Crews who inspect roofs, power lines and building fronts carry instruments from a 1 kg camera to a 20 kg scanner, and today need a lift platform for the heavy ones. They need a battery-electric heavy-lift inspection quadcopter that travels in a van and is made ready by one person without tools. It works in rain and dust, from rough ground.

It must take the battery packs the crews already own: 51.8 V, 70 Ah, 12.1 kg, 158 mm wide, 163 mm high and 220 mm long, with handle and outlet on one end and a guide groove along each side. Payloads have a flat top with four M4 screws on a 50 mm square.

The maker is a small aircraft builder with its own assembly and test hall. Within reach are job shops for machining, sheet metal, castings, plastics, rubber, composites, printing, welding, finishing and electronics.

| Target | Value |
|---|---|
| Yearly volume | 200 |
| Payload | 20 kg |
| Mass with battery, no payload | 25.6 kg at most |
| Hover, no payload | 65 min |
| Peak thrust | at least 2 × full take-off weight |
| Span over the blade tips | 2.8 m at most |
| Stowed | 900 × 900 × 700 mm at most |
| Height for a payload, standing, with 20 kg on | at least 170 mm |
| Payload supply | 24 V, 300 W |
| Payload from 1 kg up | isolated from rotor shaking |
| Landing | 0.5 m/s sink at full load |
| Electronics body | IP65 |
| Works cost without battery | €8,000 at most |

# The design

**1. Loads: plan for the mass I expect**

The pack leaves 13.5 kg for the aircraft. My parts add up to about 16.7 kg, an estimate to be weighed, so I size for 28.8 kg without payload and 48.8 kg with it. Full weight is 48.8 × 9.81 = 479 N, or 120 N a rotor. Twice the weight needs 240 N a rotor; I take 270 N as the peak.

**2. Rotors: disc area buys the hover time**

Four 914 mm propellers stand 800 mm from the centre. Neighbours are 1,131 mm apart, which leaves 217 mm between discs, and the span is 2 × (800 + 457) = 2,514 mm.

At 25.6 kg the ideal hover power is 1.57 kW; at 60 % overall efficiency that is 2.6 kW. At 28.8 kg it becomes 2.6 × (28.8/25.6)^1.5 = 3.1 kW. With 762 mm propellers it would rise by a fifth to 3.7 kW, and 65 minutes would take 4.0 kWh from a 3.6 kWh pack.

**3. Drive: no gearbox**

The propeller asks about 0.4 N m per kilogram of thrust:

| | Needed | Motor gives |
|---|---|---|
| Hover with 20 kg | 12.2 kg × 0.4 = 4.9 N m | 5.2 N m rated |
| Peak | 27.5 kg × 0.4 = 11 N m | 11 N m |

A bought outrunner kit does this directly. A reducer would allow a smaller motor, but adds gears to seal and grease. Two 6001 bearings sit in one bore, under a lip that takes the lift. Torque goes from the magnet ring through the bell and four screws to the hub, not through the shaft.

**4. Stowing: arms that swing sideways**

- *Detachable arms* mean unplugging power and signal at every job.
- *Arms that hang down* reach 549 mm from hinge to tip light, and the arm's axis is 498 mm above the floor. The body would have to stand at least 51 mm higher, on longer and heavier legs.
- *Arms that swing 132° sideways*, all the same way round, lie along the sides of a square. I choose these.

Each blade also folds, on a bush between two 7075 hub plates. An O-ring holds it by friction.

**5. Fold joint: it must not open in flight**

Peak thrust bends the joint with 270 N × 0.48 m = 130 N m. A threaded collar over the joint would have to pass the hinge knuckle, 43 mm from the axis, so it would be over 86 mm across. An over-centre lever opposite the hinge is flatter and quick.

Its M6 draw bolt pulls 3.2 kN, 69 mm from the hinge. Two crowned lands, 22 mm above and below the axis, bear about 26 mm from the hinge. They are pressed with 3.2 × 69/26 = 8.5 kN, so the joint stays shut to 8.5 kN × 22 mm = 187 N m. A sprung latch holds the lever, and an unlocked lever stands out where the crew sees it.

**6. Arm root: pins, not friction**

The arms are 40 × 36 mm carbon tube. At the outer root block the moment is 270 N × 0.66 m = 178 N m, or 103 MPa nominal across the dowel holes. The tube's strength with the holes' notches isn't shown, and needs a sum and a load test. Split clamps would rely on friction, so two closed blocks are bonded to each tube and dowelled to plates above and below. The plates' middles are 52.5 mm apart, so each dowel takes 178/0.0525/2 = 1.7 kN.

**7. Battery and payload: one bay under the body**

The pack slides in from the tail on two acetal runners. The payload plate hangs below on four gel bushes, together 16 N/mm. A 1 kg camera then rings at about 20 Hz, against rotors that hover above roughly 34 Hz. Rigid mounting would pass the shaking on. With 20 kg the plate sinks at most 196/16 = 12 mm, to 189 mm above the floor.

**8. Landing gear: replaceable tubes**

Legs and skids are 20 mm 6061 tube. Welding would soften them, so only short sleeves, cups and braces are welded, and the tubes are bolted into these. There are no dampers; the tubes' own spring takes the landing. What slope and unevenness the skids, 542 mm apart, can stand on still has to be worked out.

**9. Rain: seal the body, drain the rest**

Canopy, skirt and foam seals close round the frame, and a membrane vent opens into the bay. The cost aim decides the covers: a €40,000 injection tool adds €67 to each canopy over three years, so canopy and skirt are vacuum-formed ASA. Only the small light dome, four to an aircraft, earns an injection tool.

**10. Leads through a moving joint**

Each arm has one loom, plugged at both ends. A rubber bung holds it at the root, conduit carries it across the fold, and a loose coil beyond pays out the 65 mm that folding takes. Two 6 AWG leads feed the distribution board; loaded hover draws about 130 A, or 120 A at the target mass. The battery plug is outside the door and is the only isolator.

**Making 200 a year**

- Frame plates, deck, hubs and bay: laser-cut aluminium. Dowel and pivot holes are reamed, and bends are few and straight.
- Fold sockets and motor mounts: sawn from extruded profiles, then machined. The long shapes come with the bar.
- Root blocks, levers, latches and pod housings: milled. Shafts, bolts, pins and sleeves: turned. Landing-gear tubes: sawn and drilled, the cross braces also bent.
- Bungs and feet: press-moulded EPDM. Flat seals: die-cut foam. Antenna brackets: printed nylon.
- Bought: carbon tubes, blades, motor kits, bearings, speed controllers, avionics, converter, plugs and gel bushes.

**Assembly and service**

1. Build motors, arms, looms and propellers as units.
2. Fit the lower plate with glands, vent, skirt, spacers, leg sockets, converter and board.
3. Set in the arms by their dowels, plug them in, and close with the upper plate.
4. Hang the bay, then add brace frame, legs and skids.
5. Fit deck, avionics, canopy and propellers; then battery, door and plug.

A speed controller, motor or outer arm changes without cutting a lead. The board lifts out through the upper plate.

**Check**

The model that follows has none of the changes asked for below; all of them must be in before it is released.

| Target | Verdict |
|---|---|
| 200 a year | not shown: flat cutting, machining and forming suit it, but the hours to assemble four a week have to be counted |
| Payload 20 kg | to be tested; motors have 6 % torque in hand |
| Mass 25.6 kg | missed: about 28.8 kg; folds, frame and gear are heavy. The whole aircraft must lose 3.2 kg and whatever the other changes add; whether it can, where, and at what cost in strength, has to be worked out |
| Hover 65 min | to be tested; it takes 93 % of the pack at 28.8 kg. A parachute of 1.5 kg or more would take the rest, 2.6 × (30.3/25.6)^1.5 × 65/60 = 3.6 kWh, so the mass must come down first |
| Thrust 2 × weight | to be tested; 4 × 270/479 = 2.25 by calculation |
| Span 2.8 m | met: 2.51 m |
| Stowed size | met without the parachute: about 800 × 800 × 615 mm with levers open; whether the parachute fits below 700 mm must still be checked |
| Payload height | met: 189 mm |
| 24 V, 300 W | to be tested: the converter is rated at 350 W, but its heat in the sealed body has to be checked |
| No tools | missed for payloads, whose M4 screws need a key; met for arms, blades and battery. A quick-release plate that stays on each payload must lock on by hand, with a second catch so that it can't drop its load in flight; 189 − 170 = 19 mm of height is left for it. How it is guided and locked, and how one person brings 20 kg up to it, has to be worked out |
| Isolation | to be tested |
| Landing 0.5 m/s | to be tested; I expect about 1 m/s |
| IP65 body | to be tested |
| Owners' pack, M4 payload pattern | pattern met: four M4 nuts on a 50 mm square. The pack's 158 mm fit between runners 159 mm apart, but I assumed the size and place of its grooves, handle and outlet; the buyer must supply them |
| €8,000 | not costed, so every part must be priced before release; formed covers, flat-cut plates and shared profiles serve it, the parachute works against it |

Safety after a rotor failure is missed. Four rotors leave no spare if one stops, so a parachute for the full take-off weight must be added that fires by itself, but only in flight, and stops the rotors. Where it sits, how its lines keep clear of the blades and what opening shock the frame must bear have to be worked out; above the canopy, the stowed height leaves it 700 − 593 = 107 mm. Its lowest safe height has to be tested, and the ground underneath must be kept clear of people on every flight, for even under a parachute the aircraft can kill.

Still open: by estimate, 0.1 mm of wear costs the fold lock a fifth of its preload until the bolt is reset. That leaves 0.8 × 187 = 150 N m against 130, so it needs a wear limit and a preload check. Nothing but friction holds stowed arms and blades; a strap for the van must be added. The seals protect the electronics, not the bay: I must ask the buyer whether pack and outlet stand rain, and if not, the bay needs a cover.

design.py (build123d, millimetres) builds the pieces and their assembly, and ends with product, the parts list, where each made piece names the folder of its shop programs. Its other words: bodies: what moves as one, the first standing still; joins: how the copies of a body hold; joints: a tree, each at 0 in the pose drawn; stops: copies that meet at the end of a range; springs: their two ends; cables: drawn only; order: each copy with the way it comes from, and how far; show: about six seconds of the product at work; carries: the load of its use; yearly: how many are made in a year; spec: the ratings, loads, sizes and flows of such a product; drives: what moves each axis; tools: tool points with their payload; balances: it walks, flies, swims or balances. Part 1 of 4:

FILE: design.py
"""Heavy-lift folding inspection quadcopter. The nose faces -y."""
import functools
import math

from build123d import *


# Layout
ARM_Z = 498
MOTOR_R = 800
FOLD_R = 320
ARM_ANGLES = (45, 135, 225, 315)
SPINS = (1, -1, 1, -1)  # 1: anticlockwise from above
HUB_ANGLES = (2, 5, 0, -4)  # from the x axis
ANTENNA_ARMS = (0, 2)
TUBE_D, TUBE_BORE = 40, 36

# Threads and holes
PITCH = {3: 0.5, 4: 0.7, 5: 0.8, 6: 1.0, 8: 1.25}
TAP_DRILL = {3: 2.5, 4: 3.3, 5: 4.2, 6: 5.0, 8: 6.8}
CLEAR = {3: 3.4, 4: 4.5, 6: 6.6}
CLINCH_HOLE = {3: 4.2, 4: 5.4}
SMA_D, SMA_HOLE, SMA_PITCH, SMA_NUT = 6.35, 6.6, 0.706, (8, 2)  # SMA, 1/4-36 UNS; nut across flats, thick
GLAND_D, GLAND_HOLE, GLAND_PITCH, GLAND_NUT = 16, 16.3, 1.5, (19, 3)  # M16 x 1.5
SUNK_HEAD, COUNTERSINK = 8.96, 9.2  # ISO 10642 M4
LEAD_IN, EDGE_BREAK = 0.5, 0.3
PRESS = 0.03  # a hole that grips is reamed or bored so much under size

# Centre frame
PLATE_T = 2.5
FRAME_GAP = 50
LOWER_Z = ARM_Z - FRAME_GAP / 2 - PLATE_T
FLOOR_Z = LOWER_Z + PLATE_T
UPPER_Z = ARM_Z + FRAME_GAP / 2
ROOF_Z = UPPER_Z + PLATE_T
PLATE_HALF = [(48, -172), (80, -131), (131, -80), (131, 80), (80, 131), (48, 150)]
BLOCK_W, BLOCK_T, BLOCK_BOLT, BLOCK_THREAD = 60, 12, 25, 15
DOWEL_D, DOWEL_L, DOWEL_HOLE, DOWEL_PROUD = 6, 10, 6.1, 0.5  # proud of the plates, so that the tube's bore stays clear
BLOCK_RADII = (84, 140)
SPACER_D, SPACER_THREAD = 8, 10
BRACKET_SCREW_X, BRACKET_SET_BACK = 24, 21
SIDE_SPACER = (121, 24)
GLAND_X, PAYLOAD_GLAND_X = 14, -72
# The vent passes 16 l/min at 12 mbar: the body's 8 l of air follow the outside in 0.4 s, and warming by 1 K a minute reads as 0.2 m of height.
VENT_AT, VENT_D, VENT_HOLE, VENT_THREAD, VENT_CAP, VENT_NUT = (0, 92), 32, 32.5, 10, (40, 14), (36, 5)  # M32 x 1.5
PLATE_WINDOWS = [(0, 0, 108, 124, 24), (0, -112, 64, 40, 12), (0, 94, 56, 28, 10), (104, 0, 22, 36, 10), (-104, 0, 22, 36, 10)]  # x, y, width, length, corner

# Canopy, heights from its rim
CANOPY_Z, CANOPY_WALL, CANOPY_EDGE, DRAFT = 459, 2, 6, 3
SHOULDER_Z = 81
NOSE_Y, NOSE_X = -182, 62
FLANK_X, FLANK_Y = 142, 78
TAIL_Y, TAIL_X = 160, 64
NOSE_RISE, FLANK_DROP, TAIL_DROP = 3, 3, 6
APEX = (52, 0, 123)
SPINE_X, SPINE_LEAN = 57, 9
SPINE_LINE = [(NOSE_Y, 100), (0, 134), (125, 115), (TAIL_Y, 86)]  # y, z
GUSSET_X, GUSSET_Y, GUSSET_Z, GUSSET_LEAN = 55, 20, 111, 36
PANEL_DEPTH = 2.5
PANEL_RIM = [(43, -162), (35, 0), (37, 108)]  # half width, y
WINDOW_W, WINDOW_H, WINDOW_CORNER = 70, 49, 7
SEAL_T, SEAL_SQUEEZE, SEAL_LAP, SEAL_FOOT, SEAL_PLATE_HOLE = 3, 1, 5.5, 1.5, (40.7, 40.3)
PORT_Z, PORT_W, PORT_H, CANOPY_SCREW_X = 40, 18, 7, 29
PORT_SEAL, PORT_CUT, PORT_UNIT = (32, 21), (33, 22), (38, 28, 14)
CANOPY_WASHER, WASHER_SQUEEZE = (6, 3, 1), 0.2  # outside, inside, thickness
WHIP_Z, WHIP_REACH, WHIP_DROP = 34, 31, 95
SKIRT_WALL, SKIRT_GAP = 2.2, 1  # as drawn down from 2.5 sheet
SKIRT_OPENING = [(42, -152), (81, -124), (124, -81), (124, -46), (112, -36), (112, 36), (124, 46), (124, 81), (74, 130)]
GASKET_W, GASKET_T, GASKET_SQUEEZE = 10, 3, 1.8
SHEET_T, BEND_R = 1.5, 1.5
BRACKET_W, BRACKET_DROP, BRACKET_FOOT = 76, 43, 8
PORT_GROOVE = SEAL_T - SEAL_SQUEEZE - SHEET_T

# Deck and avionics
DECK_POST, DECK_T = 12, 2
DECK_Z = ROOF_Z + DECK_POST
DECK_TOP = DECK_Z + DECK_T
DECK_HALF = [(20, -172), (40, -128), (44, -70), (94, -38), (94, 38), (44, 70), (38, 108), (20, 125)]
DECK_POSTS = [(60, 42), (-60, 42), (-60, -42), (60, -42), (0, -140), (0, 118), (36, 68), (-36, 68), (-36, -68), (36, -68)]
DECK_SLOTS = [(0, 52, 60, 16), (0, -50, 44, 14), (38, 0, 14, 44), (-38, 0, 14, 44)]  # x, y, width, length
PAD_T = 3
CONTROLLER, RADIO, SIGNAL_HUB = (54, 72, 16), (56, 70, 14), (56, 40, 13)
POWER_MODULE, RECEIVER, COMPASS = (30, 54, 13), (34, 56, 13), (26, 22, 9)
CONVERTER, CONVERTER_HOLES = (61, 57.9, 12.7), (50.8, 48.3)  # half brick
SENSOR, MAIN_LEAD_D, PAYLOAD_LEAD_D, GLAND_THREAD, SOCKET_THREAD = (22, 22, 8), 8, 6.5, 8, 10.5
RADIO_Y, SIGNAL_HUB_Y, SIDE_MODULE_X, CONVERTER_Y, COMPASS_Y = -98, 88, 73, -92, -158  # the compass stands in the nose, far from the heavy leads
SIGNAL_PLUG, LAMP_PLUG, SMALL_PLUG_IN, SMALL_PLUG_OUT, HUB_PORT_XS, PORT_HEIGHT = (9, 5), (4, 6), 5, 2.5, (18, -18, -7, 7), 8  # plugs: wide, high
WHIP_LOOP, WHIP_LOOP_R = (108, -62), 20
BOARD_W, BOARD_T, BOARD_CORNER, BOARD_POST, BOARD_HOLE = 84, 2, 3, 15, 35
BOARD_Z = FLOOR_Z + BOARD_POST
POLE_PITCH, POLE_R, POLE_HOLE, MOTOR_SOCKET, MOTOR_PLUG_L = 11, 27, 4.5, (28, 21, 10.5), 12
XT30_R, LEAD_HOLE = 34, 6.5

# Fold joint, from the middle of the fold plane; x outward
SOCKET_BORE, SOCKET_WAY, WAY_ROUND = 40.2, 34, 2
HEAD_HALF, HEAD_CHAMFER = 25, 11
INNER_HEAD, INNER_LENGTH, INNER_SHOULDER, WAIST_D, COLLAR_D, COLLAR_W = 26, 84, 10, 46, 49, 24
OUTER_HEAD, OUTER_LENGTH, OUTER_SHOULDER, SLEEVE_D = 18, 68, 8, 48
LAND_YS, LAND_Z, LAND_RELIEF = (-20, 0), 19, 0.4  # from, to; inner edge
LAND_CROWN_R, LAND_CREST_Y, LOCK_RELIEF = 600, -14, 0.8
LUG_R, LUG_Y = 9, 34
HINGE = (-LUG_R, -LUG_Y)
TONGUE_R, TONGUE_HALF, NOSE_R, NOSE_REACH = 8.5, 12, 3, 13
FOLD_ANGLE = 132
HINGE_D, JOURNAL_D, HINGE_PLAY = 8, 12, 0.03
PIN_TIP, PIN_STEP, PIN_TOP = -35.5, -24, 27
KEY_D, KEY_L, KEY_Z, KEY_REACH, KEY_SLOT = 3, 16, 22.5, 10.5, (3.1, 4.5)  # slot: wide, deep
BUSH_D, BUSH_L = 10, 10
FRICTION_WASHER, HINGE_WASHER = (17, 8.1, 1), (14, 6.4, 1.5)  # outside, inside, thickness
FORK_FLOOR = PIN_SHOULDER = TONGUE_HALF + FRICTION_WASHER[2]
FORK_ROOF = PIN_SHOULDER + 0.5
STUB_START, ARM_PIN_X = 76, 30
STUB_PINS = [*((-72, turn) for turn in (0, 90, 180, 270)), (-45, 90)]  # x, degrees from the top toward the hinge
POST_AT, POST_D, POST_H, PEDESTAL_H = (-38, -12), 24, 39, 11
COAX_AT, COAX_THREAD, COAX_LINER = (-19, -12), 8, (6.4, 4.4, 12)  # liner: outside, inside, length; it passes an MMCX plug
POST_SCREWS = [(-6, -16), (-6, 6)]
POST_FOOT_T, POST_THREAD = 6, 5.5
STRUT_TOP, STRUT_D = (-20, 42), 11
REST_LINE, REST_BEND, REST_W, REST_T = [(-35, 70), (-44, 118), (-75, 98)], 16, 7, 6

# Fold lock: an over-centre lever, its draw bolt and its safety latch
LOCK_Y, CRANK, OVER_CENTRE, LEVER_ANGLE = 35, 15, 3, 80
PIVOT = (LUG_R, LOCK_Y)
PIVOT_D, PIVOT_L, PIVOT_PLAY, TRUNNION_D, TRUNNION_PLAY, TRUNNION_SCREW = 8, 14, 0.05, 12, 0.05, 4
PIVOT_BUSH_D, TRUNNION_BUSH_D, LEVER_BUSH_L = 10, 14, 5
BALL_D, BALL_HEAD, BALL_SLOT = 12, 3, (1.6, 1.5)
BALL = (-INNER_HEAD - 1.5, LOCK_Y)
BOLT_D, BOLT_L, BOLT_THREAD, BOLT_SLOT = 6, 59, 19, 7
SEAT_D, SEAT_L, SEAT_PLAY = 16, 6, 0.15
LEVER_T, LEVER_BOSS, LEVER_CHEEK, LEVER_HEEL = 18, 8, 2, (10, 2)  # heel: from the pivot, radius
LEVER_REST_X, LEVER_BROW_X, LEVER_TIP, LEVER_EDGE, LEVER_ROOF = 40, 62, (92, 33.5), 3, 2
FORK_END, POCKET_START, ROOF_END, POCKET_W, SLOT_CORNER = 35, 45.5, 65, 8.4, 3.2
EARS = {"fork": (BOLT_SLOT / 2, 14), "tongue": (LEVER_T / 2 + 0.2, 17.5)}  # from, to
LUG_ROUNDS = [(-16, 38, 6), (1 - INNER_HEAD, 43, 1)]  # x, y, radius
KEEPER_X, KEEPER_L, KEEPER_PROUD = 60, 10, 6.2
LATCH_AT, LATCH_T, LATCH_ANGLE, LATCH_PIN_D, LATCH_BACK, LATCH_TAIL, LATCH_PAD, HOOK_PLAY = (57, 37), 8, 18, 3, 6.5, 21, 9, 0.3
SPRING_D, SPRING_WIRE, SPRING_FREE, SPRING_L, SPRING_COILS = 5, 0.6, 18, 13.5, 7
SPRING_ARM, SPRING_SEAT_D, SPRING_SEAT = 5.5, 5.5, 1

# Arm loom: plugged at both ends, with its bung and conduit threaded on at the bench
BUNG_FLANGE, BUNG_CUP, BUNG_WEB, BUNG_COLLAR, BUNG_WALL, BUNG_GRIP, LEAD_GRIP = (44, 2), 24, 10, (2.5, 8), 3, 1, 0.2  # flange: across, thick; collar: wall, length
ARM_LEADS = {"red": (5, -3.2, -1.6), "black": (5, 3.2, -1.6), "grey": (4, 0, 3.6)}  # diameter, y, z
COAX_D, COAX_Z, COAX_SLEEVE = 1.8, 5, (4, 16)  # sleeve: across, long
CONDUIT_D, CONDUIT_END = 15.8, 130  # corrugated conduit NW 12
COIL_R, COIL_TURNS, COIL_END = 14, 4, 30

# Pod, from the arm's axis under the motor; x outward
POD_IN, POD_OUT = -102, 44
MOUNT_D, MOUNT_BORE, MOUNT_SLIT, MOUNT_NECK = 45, 40.1, 2, 30
POD_W, POD_NOSE_R, POD_TAIL_R = 68, 43, 10
MOUNT_DECK_T, MOUNT_RIB_Y, MOUNT_RIB_H = 3, 23.2, 8
MOUNT_TOP = MOUNT_D / 2 + MOUNT_DECK_T
PINCH_W, PINCH_FOOT, PINCH_LANDS, PINCH_Z = 20, -31, (-MOUNT_RIB_H / 2, -22), -26.5
PINCH_XS, PINCH_SPAN, PINCH_NOTCH_XS, PINCH_NOTCH = (-51, -30, 0, 21), (-56, 26), (-44, -15, 14), (5, 4)
TUBE_DRAIN_X, TUBE_DRAIN_D = 28, 3
CABLE_SLOT = (34, 24, 6)  # length, width, corner
MOTOR_SCREW, TAIL_SCREW_X, TAIL_THREAD = 27, -93, 9
HOUSING_TOP, HOUSING_WALL, HOUSING_ROOF, HOUSING_BOSS, HOUSING_FILLET = 42, 2, 2.5, 6, 3.5
HUMP_END, HUMP_W, HUMP_TOP, FIN_H, FIN_GAP, FIN_PITCH, FIN_GAPS = -56, 45, 55, 5, 5, 7, 6
HUMP_GROOVE = 3
PHASE_X, PHASE_SLOT, PHASE_YS, PHASE_LEAD_D, PHASE_GRIP, PHASE_NOTCH = 36.5, (19, 8), (-5.5, 0, 5.5), 4, 0.5, (33.5, 7.5)  # notch: from x, high
DRIVER_SPAN, DRIVER_W, DRIVER_H, DRIVER_EAR_XS, DRIVER_EAR = (-97, -26), 40, 12, (-78, -42), (8, 6)  # ear: wide, thick
ARM_PLUG_Y, LAMP_PLUG_AT, PHASE_SOCKETS = -4, (-17, 4), [(10.2, 3.3), (13.4, 8.8), (16.6, 3.3)]  # y, and height on the controller's end
PHASE_PIN, PHASE_SLEEVE = (5, 9), (6, 12)  # across, long
BEARING_BORE, BEARING_D, BEARING_W = 12, 28, 8  # 6001
BEARING_Z, BEARING_GAP, LIP_D = 41, 13.5, 24
UPPER_BEARING_Z = BEARING_Z + BEARING_W + BEARING_GAP
CARRIER_D, CARRIER_FLANGE, CARRIER_SHOULDER, CARRIER_TOP, TOWER_D = 86, 48.5, 72, 73, 34
CARRIER_RIM, SPOKES, SPOKE_W, SPOKE_FILLET = 2, 6, 3, 5.5
DRAIN_R, DRAIN_W, DRAIN_H = 27, 4, 1.5
STATOR_PLAY, STATOR_KEY, STATOR_KEY_Z, STATOR_KEY_PROUD = 0.05, (3, 6), 58, 1.5
STATOR_D, STATOR_BORE, STATOR_H, STATOR_Z, STATOR_SLOTS, END_TURN = 96, 68, 20, 54, 36, 3.5
BELL_D, RING_BORE, RING_Z, RING_H, MAGNETS, AIR_GAP = 104, 101, 50, 28, 42, 0.5
BELL_Z = RING_Z + RING_H
BELL_TOP, BELL_WEB, BELL_EDGE, BELL_SPIGOT, BELL_BOSS_D = 87, 3, 6, 3, 48
BELL_VENTS, BELL_VENT_D, BELL_VENT_R = 8, 18, 35
BEARING_PRESS, BELL_SEAT_D, SHAFT_HEAD, SHAFT_SHORT, SHAFT_THREAD = 0.005, 12.5, (16, 3.5), 0.3, 12
SPACER_OD = 16
HUB_Z, HUB_T, HUB_GAP, HUB_END_R, HUB_WAIST_R = 96, 4, 9, 13, 20
HUB_SCREW, HUB_POST_D, BLADE_R = (16, 9), 8, 35
BLADE_BUSH_D, BLADE_WASHER, ROOT_HALF, ROOT_L, BLADE_PLAY = 14, (24, 0.5), 15, 18, 0.1
ROOT_T = HUB_GAP - 2 * BLADE_WASHER[1] - BLADE_PLAY
SHOULDER_D, SHOULDER_L, SHOULDER_THREAD, SHOULDER_HEAD, FLANGE_NUT = 8, 16, 11, (13, 3.3), (14.2, 7.3)  # head and nut: across, high
DRAG_RING, DRAG_GROOVE = (11.5, 1.5), 2  # bore, cord
PROP_D = 914
# radius, chord, thickness, twist, height of the chord's middle
BLADE_ROWS = [(50, 28, 7, 0, 0), (60, 30, 7.4, 4, 0), (75, 41, 7.6, 13, -2), (95, 59, 7.2, 20, -4), (122, 69, 6.5, 21, -5), (165, 66, 5.6, 19, -5),
              (240, 54, 4.3, 16, -5), (320, 42, 3.3, 13, -5), (400, 31, 2.5, 10.5, -5), (445, 24, 1.9, 9, -5), (PROP_D / 2, 17, 1.3, 8, -5)]
DOME_D, DOME_H, DOME_GIRTH, DOME_KNUCKLE, DOME_FLANGE, DOME_SPIGOT, DOME_BORE = 38, 16, 4, 9, (43, 2.5), 12, 32
DOME_SEAT, DOME_SCREW, DOME_HOLE, LOBE_W, LOBE_REACH, LOBE_H = 2, 7, 3.2, 19, 38, 10
LAMP_D, LAMP_T, LAMP_LEAD_Y = 31.6, 1.6, 9.5
BUFFER_D, BUFFER_H, BUFFER_SEAT = 13, 6, 4

# Landing gear; lengths run up the leg from the skid's axis
SKID_X, SKID_Z, SKID_L, LEG_Y, SPLAY = 271, 16, 436, 63, 20
LEG_D, LEG_WALL, SKID_WALL, BRACE_D, SIDE_BRACE_WALL = 20, 1.5, 2, 16, 1
LEG_START, LEG_END, NODE_S, CUP_BOLT_S, SOCKET_BOLT_S = 13.5, 466, 245, 34, 440
FITTING_D, FITTING_BORE, SLEEVE_L, SLEEVE_BOLT, CUP_SPAN = 24, 20.4, 50, 18, (4, 46)
LEG_SOCKET_D, LEG_SOCKET_BORE, LEG_SOCKET_START, LEG_SOCKET_THREAD, LEG_SCREW, LEG_SCREW_SHIFT = 28, 20.2, 428, 8.5, 6, 2
FOOT_D, FOOT_L, FOOT_MOUTH, FOOT_DEPTH, FOOT_GRIP = 32, 68, 24, 58, 0.4
BRACE_KNEE_X, BRACE_BEND_R, BRACE_END = 110, 48, 8
CRUSH_D, CRUSH_PRESS = 8, 0.07
WELD_VENT_D = 3
SIN, COS, TAN = (f(math.radians(SPLAY)) for f in (math.sin, math.cos, math.tan))
NODE_X, NODE_Z = SKID_X - NODE_S * SIN, SKID_Z + NODE_S * COS
BRACE_Z = NODE_Z - (NODE_X - BRACE_KNEE_X) * TAN
LEG_TOP_S = (LOWER_Z - SKID_Z) / COS
LEG_TOP_X = SKID_X - LEG_TOP_S * SIN

# Battery bay; heights from its underside
BAY_Z = BRACE_Z + BRACE_D / 2
BAY_X, BAY_Y, BAY_H, BAY_FLANGE, BAY_SCREW_IN, BAY_CORNER = 102, 112, 210, 18, 10, 7
BAY_RISE = LOWER_Z - BAY_Z
BAY_SCREW_X = BAY_X - BAY_SCREW_IN
HANGER_HALF, HANGER_FOOT, HANGER_YS = 33, 44, (-24, 0, 24)
FLOOR_SCREW_Y, END_SCREW_ZS, BAY_FLOOR_T = 40, (24, 190), 3
WALL_SLOT, WALL_SLOT_YS, WALL_SLOT_ZS = (56, 18, 55), (-60, -20, 20, 60), (62, 140)  # length, width, slant
END_OVAL, END_OVALS = (22, 12, 62), [(13, 145), (36, 145), (59, 145), (13, 119), (36, 119), (59, 119)]
END_SLOTS = [(0, 27, 40, 9), (38, 27, 26, 9), (53, 67, 50, 10)]  # x, z, length, width
END_ARCH, END_EYE, END_CHAMFER = (63, 88, 15), (76, 48, 9), 12
BAY_FLOOR_Z = BAY_Z + SHEET_T
BAY_FLOOR_TOP = BAY_FLOOR_Z + BAY_FLOOR_T

# Battery, its runners and its door
BATTERY, BATTERY_NOSE, BATTERY_PLAY = (158, 220, 163), 10, 0.5
RUNNER_L, RUNNER_Y, RUNNER_W, RUNNER_H, RUNNER_WALL, RUNNER_MITRE = 190, 15, 16, 27, 4, 45
RUNNER_LIP, RUNNER_LIP_Z, RUNNER_SCREW_X, RUNNER_SCREW_YS, RUNNER_THREAD = (4, 5), 11, 75, (-60, 0, 60), 15
RUNNER_X = BATTERY[0] / 2 + BATTERY_PLAY + RUNNER_WALL
BATTERY_Z = BAY_FLOOR_TOP + RUNNER_H
BATTERY_PAD, BATTERY_PAD_Z = (120, 16, 6), 50
HANDLE_Z, HANDLE_ROOM, HANDLE_BAR = 60, (112, 40), 16
OUTLET_Z, OUTLET, PLUG_L = 114, (44, 12, 12), 20  # wide, high, deep
DOOR_T, DOOR_LIFT, DOOR_GAP, THUMB_D = 2, 16, 2, 16

# Payload mount
FLOOR_WINDOWS = [(0, 0, 44, 64, 14), (0, 88, 100, 22, 10), (40, -88, 36, 22, 10)]
PAYLOAD_SOCKET, PAYLOAD_SOCKET_Y = (22, 22, 14), -92
# Four gel bushes give 16 N/mm and stiffen as they sink: 1 kg rings at 21 Hz, 3 kg at 14 Hz and 20 kg, 7 mm down, at 11 Hz. The rotors hover at 34 to 45 Hz.
DAMPER_AT, DAMPER_D, DAMPER_BORE, DAMPER_H, DAMPER_NECK, DAMPER_LIP, DAMPER_SQUEEZE = (46, 36), 30, 12, 20, 16, 3, 0.1
DAMPER_POST, DAMPER_THREAD = (8, 45), 12
DAMPER_WASHER, REBOUND_STOP = (30, 4.3, 1.5), (20, 8.5, 20)  # outside, inside, length
PAYLOAD_PLATE, PAYLOAD_T, PAYLOAD_HOLES, PAYLOAD_WINDOW = (112, 92), 4, 50, 48

BASE = (Align.CENTER, Align.CENTER, Align.MIN)
HANG = (Align.CENTER, Align.CENTER, Align.MAX)
ALONG_X, ALONG_Y, FLIP = Rot(0, 90, 0), Rot(-90, 0, 0), Rot(180, 0, 0)


def polar(radius, angle):
    return radius * math.cos(math.radians(angle)), radius * math.sin(math.radians(angle))


def both_sides(half):
    """A closed outline from its +x half."""
    return [*half, *((-x, y) for x, y in reversed(half))]


def corners(x, y):
    return [(x, y), (-x, y), (-x, -y), (x, -y)]


def at_height(points, z, turn=Location()):
    return [Pos(x, y, z) * turn for x, y in points]


def bore(places, d, depth):
    """Flat-bottomed holes, from each place down its -z."""
    with Locations(*places):
        Cylinder(d / 2, depth, align=HANG, mode=Mode.SUBTRACT)


def blind_thread(places, d, depth):
    """A thread, and the tap drill's hole three pitches deeper."""
    bore(places, d, depth)
    bore(places, TAP_DRILL[d], depth + 3 * PITCH[d])


def lead_in(place, d, size=EDGE_BREAK):
    """Chamfers the mouth of a hole that runs down from place."""
    with Locations(place):
        Cone(d / 2 - size, d / 2 + size, 2 * size, align=HANG, mode=Mode.SUBTRACT)


def lathe_profile(points):
    """Half a section, as (radius, z)."""
    with BuildSketch(Plane.XZ) as profile:
        Polygon(*points, align=None)
    return profile.sketch


def ring(outside, inside, length, edge=0.0):
    with BuildPart() as part:
        Cylinder(outside / 2, length, align=BASE)
        Hole(inside / 2)
        if edge:
            chamfer(part.edges().filter_by(GeomType.CIRCLE), edge)
    return part.part


def hull_sketch(circles):
    """The outline that a band makes round circles (x, y, radius), listed anticlockwise; radius 0 is a corner."""
    touches = []
    for (x0, y0, r0), (x1, y1, r1) in zip(circles, [*circles[1:], circles[0]]):
        out = math.degrees(math.atan2(y1 - y0, x1 - x0) - math.acos((r0 - r1) / math.hypot(x1 - x0, y1 - y0)))
        touches.append((Vector(x0, y0) + polar(r0, out), Vector(x1, y1) + polar(r1, out)))
    with BuildSketch() as sketch:
        with BuildLine():
            for (start, end), (onward, _) in zip(touches, [*touches[1:], touches[0]]):
                Line(start, end)
                if (onward - end).length > 1e-6:
                    TangentArc(end, onward, tangent=end - start)
        make_face()
    return sketch.sketch


def rounded_outline(points, radius):
    with BuildSketch() as sketch:
        Polygon(*points, align=None)
        fillet(sketch.vertices(), radius)
    return sketch.sketch


def windows(rows):
    for x, y, width, length, corner in rows:
        with Locations((x, y)):
            RectangleRounded(width, length, corner, mode=Mode.SUBTRACT)


def holes(points, d):
    with Locations(*points):
        Circle(d / 2, mode=Mode.SUBTRACT)


# ---------------------------------------------------------------- centre frame
ROOT_BOLTS = [tuple(Vector(r, side * BLOCK_BOLT).rotate(Axis.Z, angle))[:2] for angle in ARM_ANGLES for r in BLOCK_RADII for side in (1, -1)]
ROOT_DOWELS = [polar(r, angle) for angle in ARM_ANGLES for r in BLOCK_RADII]
END_SPACERS = [(side * BRACKET_SCREW_X, y) for y in (NOSE_Y + BRACKET_SET_BACK, TAIL_Y - BRACKET_SET_BACK) for side in (1, -1)]
SIDE_SPACERS = corners(*SIDE_SPACER)
SPACERS = END_SPACERS + SIDE_SPACERS
LEG_SCREWS = [(math.copysign(abs(x) + LEG_SCREW_SHIFT, x) + dx, y + dy) for x, y in corners(LEG_TOP_X, LEG_Y) for dx, dy in corners(LEG_SCREW, LEG_SCREW)]
HANGER_SCREWS = [(side * BAY_SCREW_X, y) for side in (1, -1) for y in HANGER_YS]
BOARD_POSTS = [polar(BOARD_HOLE * math.sqrt(2), angle) for angle in (0, 90, 180, 270)]
CONVERTER_CORNERS = corners(CONVERTER_HOLES[0] / 2, CONVERTER_HOLES[1] / 2)
CONVERTER_SCREWS = [(x, CONVERTER_Y + y) for x, y in CONVERTER_CORNERS]
GLANDS = [(GLAND_X, 0), (-GLAND_X, 0), (PAYLOAD_GLAND_X, 0)]
LEAD_PADS = [polar(x, -ARM_ANGLES[0]) for x, _ in GLANDS[:2]]  # on the board, whose axes lie along the arms


def make_lower_plate():
    """The floor of the body; the skirt and every screw, dowel and nut in it are bedded in sealant. The vent opens into the bay, out of the rain and the rotors' wash."""
    with BuildPart() as part:
        with BuildSketch():
            add(rounded_outline(both_sides(PLATE_HALF), 8))
            holes(ROOT_BOLTS + SPACERS + LEG_SCREWS, CLEAR[4])
            holes(HANGER_SCREWS, CLINCH_HOLE[4])
            holes(BOARD_POSTS + CONVERTER_SCREWS, CLEAR[3])
            holes(GLANDS, GLAND_HOLE)
            holes([VENT_AT], VENT_HOLE)
            holes(ROOT_DOWELS, DOWEL_HOLE)
        extrude(amount=PLATE_T)
    return part.part


def make_upper_plate():
    """The distribution board comes out through its middle window."""
    with BuildPart() as part:
        with BuildSketch():
            add(rounded_outline(both_sides(PLATE_HALF), 8))
            holes(ROOT_BOLTS + SPACERS, CLEAR[4])
            holes(ROOT_DOWELS, DOWEL_HOLE)
            holes(DECK_POSTS, CLEAR[3])
            windows(PLATE_WINDOWS)
        extrude(amount=PLATE_T)
    return part.part


def make_root_block():
    """Bonded to the stub tube, two to an arm. A dowel in each edge pins tube, block and plate together, and hands on the arm's 180 N m as 1.7 kN of shear."""
    with BuildPart() as part:
        with BuildSketch():
            Rectangle(BLOCK_W, FRAME_GAP)
            Circle(SOCKET_BORE / 2, mode=Mode.SUBTRACT)
        extrude(amount=BLOCK_T / 2, both=True)
        lead_in((0, 0, BLOCK_T / 2), SOCKET_BORE, LEAD_IN)
        for edge in (Rot(0, 0, turn) * Pos(0, FRAME_GAP / 2) * ALONG_Y for turn in (0, 180)):
            blind_thread([edge * Pos(side * BLOCK_BOLT, 0) for side in (1, -1)], 4, BLOCK_THREAD)
            bore([edge], DOWEL_D - PRESS, DOWEL_L)
            lead_in(edge, DOWEL_D)
    return part.part


def make_frame_spacer():
    with BuildPart() as part:
        Cylinder(SPACER_D / 2, FRAME_GAP, align=BASE)
        chamfer(part.edges().filter_by(GeomType.CIRCLE), LEAD_IN)
        blind_thread([Pos(0, 0, FRAME_GAP), FLIP], 4, SPACER_THREAD)
    return part.part


def make_deck():
    """On its ten posts, with the avionics, it rings at 220 Hz or more; the blades pass at 140 Hz at most."""
    with BuildPart() as part:
        with BuildSketch():
            add(rounded_outline(both_sides(DECK_HALF), 8))
            holes(DECK_POSTS, CLEAR[3])
            windows([(*slot, 5) for slot in DECK_SLOTS])
        extrude(amount=DECK_T)
    return part.part


def make_controller_pad():
    with BuildPart() as part:
        with BuildSketch():
            RectangleRounded(CONTROLLER[0] - 4, CONTROLLER[1] - 4, 4)
            RectangleRounded(CONTROLLER[0] - 28, CONTROLLER[1] - 28, 4, mode=Mode.SUBTRACT)
        extrude(amount=PAD_T)
    return part.part


def make_distribution_board():
    with BuildPart() as part:
        with BuildSketch():
            RectangleRounded(BOARD_W, BOARD_W, BOARD_CORNER)
            holes(corners(BOARD_HOLE, BOARD_HOLE), 3.2)
            holes(corners(POLE_R, POLE_PITCH / 2) + corners(POLE_PITCH / 2, POLE_R), POLE_HOLE)
            holes(LEAD_PADS, LEAD_HOLE)
        extrude(amount=BOARD_T)
    return part.part


# ---------------------------------------------------------------- canopy
def facet(a, b, c):
    """The plane through three points; its normal faces away from the canopy's middle."""
    a, b, c = Vector(a), Vector(b), Vector(c)
    normal = (b - a).cross(c - a).normalized()
    return Plane(a, z_dir=normal if normal.dot(a - Vector(0, 0, SHOULDER_Z / 2)) > 0 else -normal)


def leaning(a, b, angle):
    """The plane through the level line a to b that leans in by angle."""
    out = Vector(b[1] - a[1], a[0] - b[0]).normalized()
    out *= math.copysign(1, out.dot(Vector(a[0], a[1])))
    return Plane(a, z_dir=out * math.cos(math.radians(angle)) + Vector(0, 0, math.sin(math.radians(angle))))


def with_mirror(planes):
    flipped = [Plane((-p.origin.X, p.origin.Y, p.origin.Z), z_dir=(-p.z_dir.X, p.z_dir.Y, p.z_dir.Z)) for p in planes if abs(p.z_dir.X) > 1e-6]
    return [*planes, *flipped]


WALL_CORNERS = [(0, NOSE_Y), (NOSE_X, NOSE_Y), (FLANK_X, -FLANK_Y), (FLANK_X, FLANK_Y), (TAIL_X, TAIL_Y), (0, TAIL_Y)]
WALLS = with_mirror([leaning((*a, SHOULDER_Z), (*b, SHOULDER_Z), DRAFT) for a, b in zip(WALL_CORNERS, WALL_CORNERS[1:])])
NOSE_WALL, FRONT_RIGHT, RIGHT_WALL, REAR_RIGHT, TAIL_WALL, FRONT_LEFT, LEFT_WALL, REAR_LEFT = WALLS
EAVES = [(*corner, SHOULDER_Z + rise) for corner, rise in zip(WALL_CORNERS[1:5], (NOSE_RISE, 0, -FLANK_DROP, -TAIL_DROP))]
ROOF = with_mirror([facet(a, b, APEX) for a, b in zip(EAVES, EAVES[1:])])
SPINE_TOP = [facet((0, *a), (0, *b), (1, *b)) for a, b in zip(SPINE_LINE, SPINE_LINE[1:])]
SPINE_SIDES = with_mirror([leaning((SPINE_X, NOSE_Y, SPINE_LINE[0][1]), (SPINE_X, TAIL_Y, SPINE_LINE[0][1]), SPINE_LEAN)])
GUSSETS = [*with_mirror([leaning((GUSSET_X, GUSSET_Y, GUSSET_Z), (GUSSET_X, TAIL_Y, GUSSET_Z), GUSSET_LEAN)]), Plane.XZ.offset(-GUSSET_Y)]


def level(z, up=1):
    return Plane((0, 0, z), z_dir=(0, 0, up))


def faceted(planes, inset=0.0, radius=0.0):
    """What lies behind all the planes, moved in by inset, with its edges rounded."""
    with BuildPart() as part:
        Box(600, 600, 600)
        for plane in planes:
            split(bisect_by=plane.offset(-inset - radius), keep=Keep.BOTTOM)
        if radius:
            offset(amount=radius, kind=Kind.ARC)
    return part.part


def panel_planes(top, near, far):
    """One half of the sunk panel: its floor and its 45 degree banks; near is its end, far the crest."""
    on_top = [Vector(x, y, top.origin.Z - (y - top.origin.Y) * top.z_dir.Y / top.z_dir.Z) for x, y in (near, far)]
    along = (on_top[1] - on_top[0]).normalized()
    side = along.cross(top.z_dir)
    banks = [side * math.copysign(1, side.X), -Vector(0, along.Y, along.Z).normalized()]
    return with_mirror([Plane(on_top[0] - top.z_dir * PANEL_DEPTH, z_dir=-top.z_dir), *(Plane(on_top[0], z_dir=out - top.z_dir) for out in banks)])


@functools.cache
def canopy_body(inset):
    """The canopy as a solid, so far inside its skin; it runs on below the rim."""
    radius = CANOPY_EDGE - inset
    with BuildPart() as part:
        add(faceted([*WALLS, *ROOF, *(top.offset(-2 * PANEL_DEPTH) for top in SPINE_TOP[:2]), level(-30, -1)], inset, radius))
        add(faceted([NOSE_WALL, TAIL_WALL, *SPINE_SIDES, *SPINE_TOP, level(SHOULDER_Z - 25, -1)], inset, radius))
        add(faceted([REAR_RIGHT, REAR_LEFT, TAIL_WALL, *GUSSETS, SPINE_TOP[1].offset(-2 * PANEL_DEPTH), SPINE_TOP[2], level(SHOULDER_Z - 35, -1)], inset, radius))
        for top, end in zip(SPINE_TOP, PANEL_RIM[::2]):
            add(faceted([*panel_planes(top, end, PANEL_RIM[1]), level(SPINE_LINE[1][1] + 5)], -inset), mode=Mode.SUBTRACT)
    return part.part


def on_wall(wall, angle, z):
    """Where a level ray from the middle meets a wall: z out of the wall, x level."""
    way = Vector(*polar(1, angle))
    start = Vector(0, 0, z)
    point = start + way * ((wall.origin - start).dot(wall.z_dir) / way.dot(wall.z_dir))
    return Plane(point, x_dir=Vector(0, 0, 1).cross(wall.z_dir), z_dir=wall.z_dir)


def on_arms(inset):
    """Where the arms' axes pass, so far inside the canopy's skin."""
    return [on_wall(wall.offset(-inset), angle, ARM_Z - CANOPY_Z) for wall, angle in zip((REAR_RIGHT, REAR_LEFT, FRONT_LEFT, FRONT_RIGHT), ARM_ANGLES)]


ARM_WINDOWS = on_arms(0)
PORTS = [on_wall(NOSE_WALL, 270, PORT_Z), on_wall(TAIL_WALL, 90, PORT_Z)]
CANOPY_SCREWS = [(CANOPY_SCREW_X, 0), (-CANOPY_SCREW_X, 0)]
WHIP_SEATS = [on_wall(RIGHT_WALL, 0, WHIP_Z), on_wall(LEFT_WALL, 180, WHIP_Z)]


def notch_sketch():
    with BuildSketch() as sketch:
        with Locations((0, WINDOW_H / 2)):
            RectangleRounded(WINDOW_W, 2 * WINDOW_H, WINDOW_CORNER, align=(Align.CENTER, Align.MAX))
    return sketch.sketch


@functools.cache
def make_canopy():
    with BuildPart() as part:
        add(canopy_body(0))
        add(canopy_body(CANOPY_WALL), mode=Mode.SUBTRACT)
        split(bisect_by=Plane.XY)
        for window in ARM_WINDOWS:
            extrude(window * notch_sketch(), amount=2 * CANOPY_WALL, both=True, mode=Mode.SUBTRACT)
        with BuildSketch(*PORTS):
            SlotOverall(PORT_W, PORT_H)
            with Locations(*CANOPY_SCREWS):
                Circle(CLEAR[3] / 2)
        extrude(amount=2 * CANOPY_WALL, both=True, mode=Mode.SUBTRACT)
        with BuildSketch(*WHIP_SEATS):
            Circle(SMA_HOLE / 2)
        extrude(amount=2 * CANOPY_WALL, both=True, mode=Mode.SUBTRACT)
    return part.part


SKIRT_H = LOWER_Z - CANOPY_Z


@functools.cache
def skirt_body(inset):
    walls = [wall.offset(-CANOPY_WALL - SKIRT_GAP) for wall in WALLS]
    return faceted([*walls, level(SKIRT_H), level(-30, -1)], inset, 4.5 - inset)


def make_skirt():
    """Closes the gap between the lower plate and the canopy, and shows below the arm seals."""
    with BuildPart() as part:
        add(skirt_body(0))
        add(skirt_body(SKIRT_WALL), mode=Mode.SUBTRACT)
        split(bisect_by=Plane.XY)
        extrude(rounded_outline(both_sides(SKIRT_OPENING), 6), amount=2 * SKIRT_H, both=True, mode=Mode.SUBTRACT)
        bore([(x, y, SKIRT_H) for x, y in SPACERS], CLEAR[4], SKIRT_WALL)
    return part.part


def make_gasket():
    """Stuck on the skirt; the canopy squeezes its free rim by a quarter."""
    with BuildPart() as part:
        with BuildSketch():
            inside = faceted([*WALLS, level(SKIRT_H + GASKET_T / 2)], CANOPY_WALL - GASKET_SQUEEZE).faces().sort_by(Axis.Z)[-1]
            outline = Pos(0, 0, -inside.center().Z) * inside
            add(outline)
            fillet(vertices(), CANOPY_EDGE)
            add(offset(outline, -GASKET_W, mode=Mode.PRIVATE), mode=Mode.SUBTRACT)
        extrude(amount=GASKET_T)
    return part.part


def seal_outline():
    """Laps the canopy's notch at its top and sides; its foot presses into the gasket."""
    with BuildSketch() as sketch:
        with Locations((0, (SEAL_LAP - SEAL_FOOT) / 2)):
            RectangleRounded(WINDOW_W + 2 * SEAL_LAP, WINDOW_H + SEAL_LAP + SEAL_FOOT, SEAL_LAP)
    return sketch.sketch


def make_arm_seal():
    """Tight on the tube, and squeezed by a third between its plate and the canopy."""
    with BuildPart() as part:
        extrude(seal_outline(), amount=SEAL_T)
        Hole((TUBE_D - 1) / 2)
    return part.part


def make_seal_plate():
    """Bonded to the stub tube at the slant of the canopy's wall, in the jig that sets the root blocks."""
    with BuildPart() as part:
        with BuildSketch():
            add(seal_outline())
            SlotOverall(*SEAL_PLATE_HOLE, mode=Mode.SUBTRACT)
        extrude(amount=SHEET_T)
    return part.part


def make_port_seal():
    """Lies in the bracket's cut-out, and is squeezed by a third between the panel unit and the canopy."""
    with BuildPart() as part:
        with BuildSketch():
            SlotOverall(*PORT_SEAL)
            SlotOverall(PORT_W, PORT_H, mode=Mode.SUBTRACT)
        extrude(amount=SEAL_T)
    return part.part


BRACKET_SHIFT = Vector(0, NOSE_Y + BRACKET_SET_BACK, ROOF_Z - CANOPY_Z)
BRACKET_SEAT = Plane(PORTS[0].origin - BRACKET_SHIFT, x_dir=(1, 0, 0), z_dir=NOSE_WALL.z_dir).offset(-CANOPY_WALL)
BRACKET_KNEE_Y = BRACKET_SEAT.origin.Y - BRACKET_SEAT.origin.Z * math.tan(math.radians(DRAFT)) + SHEET_T * math.tan(math.radians(DRAFT))


def make_canopy_bracket():
    """Its foot lies on the upper plate, about the two spacer screws; its leaf lies inside the canopy's end wall."""
    turn = 90 - DRAFT
    outside = BEND_R + SHEET_T
    knee = Vector(BRACKET_KNEE_Y + outside * math.tan(math.radians(turn / 2)), -BEND_R)
    down = Vector(*polar(1, 180 + turn))
    with BuildPart() as part:
        with BuildSketch(Plane.YZ):
            with BuildLine():
                Line((BRACKET_FOOT, SHEET_T / 2), (knee.X, SHEET_T / 2))
                bend = CenterArc(knee, BEND_R + SHEET_T / 2, 90, turn)
                Line(bend @ 1, bend @ 1 + down * (BRACKET_DROP - outside))
            trace(line_width=SHEET_T)
        extrude(amount=BRACKET_W / 2, both=True)
        bore([(side * BRACKET_SCREW_X, 0, SHEET_T) for side in (1, -1)], CLEAR[4], SHEET_T)
        with BuildSketch(BRACKET_SEAT):
            SlotOverall(*PORT_CUT)
            with Locations(*CANOPY_SCREWS):
                Circle(CLINCH_HOLE[3] / 2)
        extrude(amount=2 * SHEET_T, both=True, mode=Mode.SUBTRACT)
    return part.part


# ---------------------------------------------------------------- fold joint
def head_section(hinge_side):
    """The extruded section of a socket, as (y, z): a solid body, two ears for the lock, and a fork or a tongue."""
    cut = HEAD_HALF - HEAD_CHAMFER
    reach, ear_reach, (ear_in, ear_out) = LUG_Y + LUG_R + 1, LOCK_Y + LUG_R + 1, EARS[hinge_side]
    root = LOCK_Y - BOLT_SLOT / 2 - 1 if hinge_side == "fork" else HEAD_HALF
    lock_side = [(root, ear_in), (ear_reach, ear_in), (ear_reach, ear_out), (HEAD_HALF + cut - ear_out, ear_out), (cut, HEAD_HALF)]
    if hinge_side == "fork":
        upper, lower = ([*lock_side, (-reach, HEAD_HALF), (-reach, lug), (-HEAD_HALF, lug)] for lug in (FORK_ROOF, FORK_FLOOR))
    else:
        upper = lower = [*lock_side, (LAND_YS[0], HEAD_HALF), (-HEAD_HALF, -LAND_YS[0]), (-HEAD_HALF, TONGUE_HALF), (-reach - LUG_R, TONGUE_HALF)]
    return [*upper, *((y, -z) for y, z in reversed(lower))]


def inner_plan():
    return hull_sketch([(*HINGE, LUG_R), (0, HEAD_HALF, 0), *LUG_ROUNDS, (-INNER_HEAD, -HEAD_HALF, 0)])


TONGUE_FLANK = HINGE[1] + TONGUE_R
TONGUE_HEEL = TONGUE_FLANK - 2.5
STOP_NOSE = Vector(*HINGE) + Vector(-NOSE_REACH, LUG_Y - HEAD_HALF - NOSE_R).rotate(Axis.Z, FOLD_ANGLE)


def outer_plan():
    """The nose on the tongue meets the inner socket's side when the arm is folded."""
    with BuildSketch() as sketch:
        add(hull_sketch([(0, TONGUE_FLANK, 0), (OUTER_HEAD, TONGUE_FLANK, 0), (*PIVOT, LUG_R)]))
        add(hull_sketch([(*HINGE, TONGUE_R), (STOP_NOSE.X, STOP_NOSE.Y, NOSE_R), (OUTER_HEAD, TONGUE_HEEL, 0), (OUTER_HEAD, TONGUE_FLANK, 0)]))
    return sketch.sketch


def inner_sleeve_points():
    """(radius, x) along the inner socket's turned outside."""
    collar = -INNER_LENGTH + COLLAR_W
    step = (COLLAR_D - WAIST_D) / 2
    return [(COLLAR_D / 2 - 1, -INNER_LENGTH), (COLLAR_D / 2, -INNER_LENGTH + 1), (COLLAR_D / 2, collar), (WAIST_D / 2, collar + 4 * step), (WAIST_D / 2, -INNER_HEAD)]


def outer_sleeve_points():
    return [(SLEEVE_D / 2 - 2, OUTER_LENGTH), (SLEEVE_D / 2, OUTER_LENGTH - 2), (SLEEVE_D / 2, OUTER_HEAD)]


def socket_room(mouth, shoulder, face):
    """(radius, x) along a socket's bore, from its mouth to the fold face."""
    inward = math.copysign(1, face - mouth)
    return [(SOCKET_BORE / 2 + LEAD_IN, mouth), (SOCKET_BORE / 2, mouth + inward * LEAD_IN), (SOCKET_BORE / 2, shoulder), (SOCKET_WAY / 2, shoulder), (SOCKET_WAY / 2, face)]


STUB_PIN_SEATS = [Pos(x, 0, 0) * Rot(turn, 0, 0) * Pos(0, 0, (COLLAR_D if x < COLLAR_W - INNER_LENGTH else WAIST_D) / 2) for x, turn in STUB_PINS]
BALL_SEAT = Pos(-INNER_HEAD, LOCK_Y) * Rot(0, -90, 0)


def about_x(points):
    """The section between a line of (radius, x) and the x axis."""
    with BuildSketch() as sketch:
        Polygon((points[0][1], 0), *((x, r) for r, x in points), (points[-1][1], 0), align=None)
    return sketch.sketch


def round_way(place):
    """Rounds the cable way's mouth, which lies at place."""
    r = SOCKET_WAY / 2 + WAY_ROUND
    with BuildPart(mode=Mode.PRIVATE) as cutter:
        with BuildSketch(Plane.XZ):
            Rectangle(r, WAY_ROUND, align=(Align.MIN, Align.MAX))
            holes([(r, -WAY_ROUND)], 2 * WAY_ROUND)
        revolve(axis=Axis.Z)
    add(place * cutter.part, mode=Mode.SUBTRACT)

def make_inner_socket():
    """Only two lands meet the outer socket, 22 mm above and below the axis. They are crowned, so they bear in their middle when the draw bolt takes up the hinge's play and stretch;
    the face on the lock's side is set further back, and stays clear."""
    with BuildPart() as part:
        with BuildSketch(Plane.YZ):
            Polygon(*head_section("fork"), align=None)
        extrude(amount=INNER_HEAD, dir=(-1, 0, 0))
        extrude(inner_plan(), amount=HEAD_HALF + 1, both=True, mode=Mode.INTERSECT)
        revolve(about_x(inner_sleeve_points()), Axis.X)
        revolve(about_x(socket_room(-INNER_LENGTH, -INNER_SHOULDER, 0)), Axis.X, mode=Mode.SUBTRACT)
        round_way(ALONG_X)
        split(bisect_by=Plane.YZ.offset(-LAND_RELIEF), keep=Keep.BOTTOM)
        with Locations((-LOCK_RELIEF, LAND_YS[1])):
            Box(LOCK_RELIEF, LOCK_Y, 4 * HEAD_HALF, align=(Align.MIN, Align.MIN, Align.CENTER), mode=Mode.SUBTRACT)
        with BuildSketch(Plane.XY.offset(LAND_Z), Plane.XY.offset(-HEAD_HALF)):
            with Locations((-LAND_RELIEF, LAND_YS[0])):
                Rectangle(2 * LAND_RELIEF, LAND_YS[1] - LAND_YS[0], align=Align.MIN)
            with Locations(Pos(-LAND_CROWN_R, LAND_CREST_Y) * Rot(0, 0, 180)):
                Circle(LAND_CROWN_R, mode=Mode.INTERSECT)
        extrude(amount=HEAD_HALF - LAND_Z)
        bore([(*HINGE, HEAD_HALF)], JOURNAL_D, HEAD_HALF)
        bore([HINGE], HINGE_D, HEAD_HALF)
        lead_in((*HINGE, HEAD_HALF), JOURNAL_D)
        with BuildSketch(Plane.XY.offset(HEAD_HALF)):
            SlotCenterPoint((HINGE[0], HINGE[1] + KEY_REACH / 2), (HINGE[0], HINGE[1] + KEY_REACH), KEY_SLOT[0])
        extrude(amount=-KEY_SLOT[1], mode=Mode.SUBTRACT)
        bore([BALL_SEAT], SEAT_D, SEAT_L)
        lead_in(BALL_SEAT, SEAT_D)
        bore([(*COAX_AT, HEAD_HALF)], COAX_THREAD, HEAD_HALF)
        blind_thread([(*at, HEAD_HALF) for at in POST_SCREWS], 3, POST_THREAD)
        bore(STUB_PIN_SEATS, 4, TUBE_D / 4)
    return part.part


def make_outer_socket():
    with BuildPart() as part:
        with BuildSketch(Plane.YZ.offset(OUTER_HEAD)):
            Polygon(*head_section("tongue"), align=None)
        extrude(amount=OUTER_HEAD + 2 * LUG_R, dir=(-1, 0, 0))
        extrude(outer_plan(), amount=HEAD_HALF + 1, both=True, mode=Mode.INTERSECT)
        revolve(about_x(outer_sleeve_points()), Axis.X)
        revolve(about_x(socket_room(OUTER_LENGTH, OUTER_SHOULDER, 0)), Axis.X, mode=Mode.SUBTRACT)
        round_way(ALONG_X * FLIP)
        bore([(*HINGE, HEAD_HALF)], BUSH_D - PRESS, 2 * HEAD_HALF)
        bore([(*PIVOT, HEAD_HALF)], PIVOT_D - PRESS, 2 * HEAD_HALF)
        lead_in((*HINGE, TONGUE_HALF), BUSH_D)
        lead_in((*PIVOT, EARS["tongue"][1]), PIVOT_D)
        bore([(ARM_PIN_X, 0, 0), Pos(KEEPER_X, HEAD_HALF) * ALONG_Y], 4, HEAD_HALF)
    return part.part


def hinge_pin_points(stock=0):
    """(radius, z) from tip to top; stock is left on shank and journal for grinding."""
    shank, journal, relief, flute = (HINGE_D - HINGE_PLAY) / 2, (JOURNAL_D - HINGE_PLAY) / 2, PIN_STEP - 2, PIN_SHOULDER - 2
    return [(0, PIN_TIP), (2.3, PIN_TIP), (3, PIN_TIP + 0.7), (3, relief), (2.3, relief), (2.3, PIN_STEP), (shank - EDGE_BREAK, PIN_STEP), (shank + stock, PIN_STEP + EDGE_BREAK + stock),
            (shank + stock, flute), (shank - 0.1, flute), (shank - 0.1, PIN_SHOULDER), (journal - EDGE_BREAK, PIN_SHOULDER), (journal + stock, PIN_SHOULDER + EDGE_BREAK + stock),
            (journal + stock, PIN_TOP - LEAD_IN - stock), (journal - LEAD_IN, PIN_TOP), (0, PIN_TOP)]


def make_hinge_pin():
    """Keyed to the fork by a cross pin, so folding can't undo its nut. The nut's 3.5 kN squeeze two friction washers: 12 N m, against the 9 N m of an arm's own weight."""
    with BuildPart() as part:
        revolve(lathe_profile(hinge_pin_points()), Axis.Z)
        bore([Pos(0, JOURNAL_D, KEY_Z) * ALONG_Y], KEY_D, 2 * JOURNAL_D)
    return part.part


TRUNNION = tuple(a + b for a, b in zip(PIVOT, polar(CRANK, -OVER_CENTRE)))
LEVER_TOP = LOCK_Y + LEVER_BOSS
ROOF_Y = LEVER_TOP - LEVER_ROOF
SPRING_Y, SPRING_END = LATCH_AT[1] - SPRING_ARM, LATCH_AT[0] - LATCH_BACK + SPRING_SEAT
KEEPER_Y = SLEEVE_D / 2 + KEEPER_PROUD
BALL_NECK = -math.sqrt(BALL_D ** 2 - BOLT_D ** 2) / 2


def bolt_slant(lever):
    """Degrees between the arm and the draw bolt, with the lever so far open and the ball at its seat."""
    x, y = polar(CRANK, lever - OVER_CENTRE)
    return math.degrees(math.atan2(y, PIVOT[0] + x - BALL[0]))


def lever_plan():
    """Shut, it rests on the sleeve; open, its heel meets the socket's side."""
    reach, r = LEVER_HEEL
    heel = Vector(*PIVOT) + polar(reach, 180 + math.degrees(math.asin((LOCK_Y - HEAD_HALF - r) / reach)) - LEVER_ANGLE)
    return hull_sketch([(heel.X, heel.Y, r), (*PIVOT, LEVER_BOSS), (*TRUNNION, TRUNNION_BUSH_D / 2 + LEVER_CHEEK), (LEVER_REST_X, SLEEVE_D / 2 + LEVER_EDGE, LEVER_EDGE), (*LEVER_TIP, LEVER_EDGE),
                        (LEVER_BROW_X, LEVER_TOP - LEVER_EDGE, LEVER_EDGE), (*PIVOT, LEVER_BOSS)])


# from x, to x, width, up to y: the bolt's fork, the latch's pocket, and the opening for its tail
LEVER_SLOTS = [(-LUG_R - SLOT_CORNER, FORK_END, BOLT_SLOT, LEVER_TOP), (POCKET_START, LEVER_TIP[0] + LUG_R, POCKET_W, ROOF_Y), (ROOF_END, LEVER_TIP[0] + LUG_R, POCKET_W, LEVER_TOP)]
LEVER_BORES = {"pivot": (PIVOT, PIVOT_BUSH_D - PRESS), "trunnion": (TRUNNION, TRUNNION_BUSH_D - PRESS), "latch pin": (LATCH_AT, LATCH_PIN_D - PRESS)}


def lever_slot(start, end, width):
    with BuildSketch(Plane.XZ) as slot:
        RectangleRounded(end - start, width, SLOT_CORNER, align=(Align.MIN, Align.CENTER))
    return Pos(start, 0, 0) * slot.sketch


def make_lever():
    """It turns on two stub pins, so the bolt passes between them to 3 degrees past centre, where its pull holds the lever shut.
    Pins and trunnion run in PTFE-lined bushes: 80 N at the tip leave 3.2 kN in the bolt, and 60 N open it."""
    with BuildPart() as part:
        extrude(lever_plan(), amount=LEVER_T / 2, both=True)
        for *slot, top in LEVER_SLOTS:
            extrude(lever_slot(*slot), amount=top, dir=(0, 1, 0), mode=Mode.SUBTRACT)
        for at, d in LEVER_BORES.values():
            bore([(*at, LEVER_T / 2)], d, LEVER_T)
            lead_in((*at, LEVER_T / 2), d)
            lead_in(Pos(*at, -LEVER_T / 2) * FLIP, d)
        bore([Pos(SPRING_END, SPRING_Y) * ALONG_X], SPRING_SEAT_D, SPRING_L)
    return part.part


def make_trunnion():
    """The draw bolt is screwed in or out of it to set the preload and take up wear; a set screw locks it."""
    with BuildPart() as part:
        Cylinder((TRUNNION_D - TRUNNION_PLAY) / 2, LEVER_T)
        chamfer(part.edges().filter_by(GeomType.CIRCLE), LEAD_IN)
        bore([Pos(TRUNNION_D, 0) * ALONG_X], BOLT_D, 2 * TRUNNION_D)
        bore([(0, 0, LEVER_T / 2)], TRUNNION_SCREW, LEVER_T / 2)
    return part.part


def make_ball_seat():
    """Hardened and greased; it is bonded in the back of the inner socket's lug, its slot in line with the lug's, and spreads the ball's pull at 26 MPa."""
    with BuildPart() as part:
        Cylinder((SEAT_D - SEAT_PLAY) / 2, SEAT_L, align=HANG)
        chamfer(part.edges().filter_by(GeomType.CIRCLE), EDGE_BREAK)
        with Locations((0, 0, -INNER_HEAD - BALL[0])):
            Sphere(BALL_D / 2, mode=Mode.SUBTRACT)
        with BuildSketch():
            SlotCenterPoint((0, SEAT_D / 2), (0, SEAT_D), CLEAR[BOLT_D])
        extrude(amount=-SEAT_L, mode=Mode.SUBTRACT)
    return part.part


def make_draw_bolt():
    """Its ball lies in the seat behind the inner socket's lug. Flight loads don't open the joint, so its pull stays at the preload."""
    r, ball = BOLT_D / 2, BALL_D / 2
    with BuildPart() as part:
        with BuildSketch(Plane.XZ):
            with BuildLine():
                Polyline((ball, 0), (ball, BALL_HEAD - LEAD_IN), (ball - LEAD_IN, BALL_HEAD), (0, BALL_HEAD), (0, -BOLT_L), (r - 0.7, -BOLT_L), (r, 0.7 - BOLT_L), (r, BALL_NECK))
                RadiusArc((r, BALL_NECK), (ball, 0), -ball)
            make_face()
        revolve(axis=Axis.Z)
        with Locations((0, 0, BALL_HEAD)):
            Box(2 * BALL_D, *BALL_SLOT, align=HANG, mode=Mode.SUBTRACT)
    return part.part


def latch_sketch():
    """About its pivot; it rocks under the lever's roof, which stops it both ways. The ramp rides over the keeper's head, and the nose drops under it only when the lever is home."""
    roof, foot = ROOF_Y - LATCH_AT[1], SLEEVE_D / 2 + 2.5 - LATCH_AT[1]
    boss, nose_x, nose_y, throat = roof - 0.2, KEEPER_X - 2 - HOOK_PLAY - LATCH_AT[0], KEEPER_Y - HOOK_PLAY - LATCH_AT[1], -3
    shoulder = (roof - LATCH_BACK * math.sin(math.radians(LATCH_ANGLE))) / math.cos(math.radians(LATCH_ANGLE))
    with BuildSketch() as sketch:
        Polygon((throat, nose_y), (throat, -boss), (3, -boss), (12, 0), (LATCH_TAIL, 4), (LATCH_TAIL, LATCH_PAD), (14, LATCH_PAD), (11, roof), (ROOF_END - LATCH_AT[0] - 2, roof), (0, boss),
                (-LATCH_BACK, shoulder), (-LATCH_BACK, foot), (throat, foot), (nose_x, nose_y - 0.5), (nose_x, nose_y), align=None)
        fillet([v for v in sketch.vertices() if v.X == throat and v.Y > foot or v.X == 11], 1.6)
    return sketch.sketch


def make_latch():
    with BuildPart() as part:
        extrude(latch_sketch(), amount=LATCH_T / 2, both=True)
        Hole((LATCH_PIN_D + 0.1) / 2)
        lead_in((0, 0, LATCH_T / 2), LATCH_PIN_D + 0.1)
        bore([Pos(-LATCH_BACK, -SPRING_ARM) * ALONG_X * FLIP], SPRING_SEAT_D, SPRING_SEAT)
    return part.part


def make_latch_spring():
    return ring(SPRING_D, SPRING_D - 2 * SPRING_WIRE, SPRING_L)


def make_bung():
    """Pushed into the stub tube's inner mouth once the loom is drawn through, and pulled out by its flange. Its web seals on the leads and holds them, so folding pulls on no plug;
    by hand they slide in it, and the motor plug draws back into its cup. The collar holds the conduit."""
    rim, room, seat = (TUBE_BORE + BUNG_GRIP) / 2, (TUBE_BORE + BUNG_GRIP) / 2 - BUNG_WALL, (CONDUIT_D - LEAD_GRIP) / 2
    (flange_d, flange_t), (wall, collar), back = BUNG_FLANGE, BUNG_COLLAR, BUNG_CUP + BUNG_WEB
    with BuildPart() as part:
        revolve(lathe_profile([(0, BUNG_CUP), (room, BUNG_CUP), (room + 0.3, -flange_t), (flange_d / 2, -flange_t), (flange_d / 2, 0), (rim, 0), (rim, back - 3), (rim - 1, back),
                               (seat + wall, back), (seat + wall - 0.2, back + collar), (seat + 0.1, back + collar), (seat, back), (0, back)]), Axis.Z)
        for d, y, z in [*ARM_LEADS.values(), (COAX_SLEEVE[0], COAX_AT[1], COAX_Z)]:
            bore([(-z, y, back)], d - LEAD_GRIP, BUNG_WEB)
    return part.part
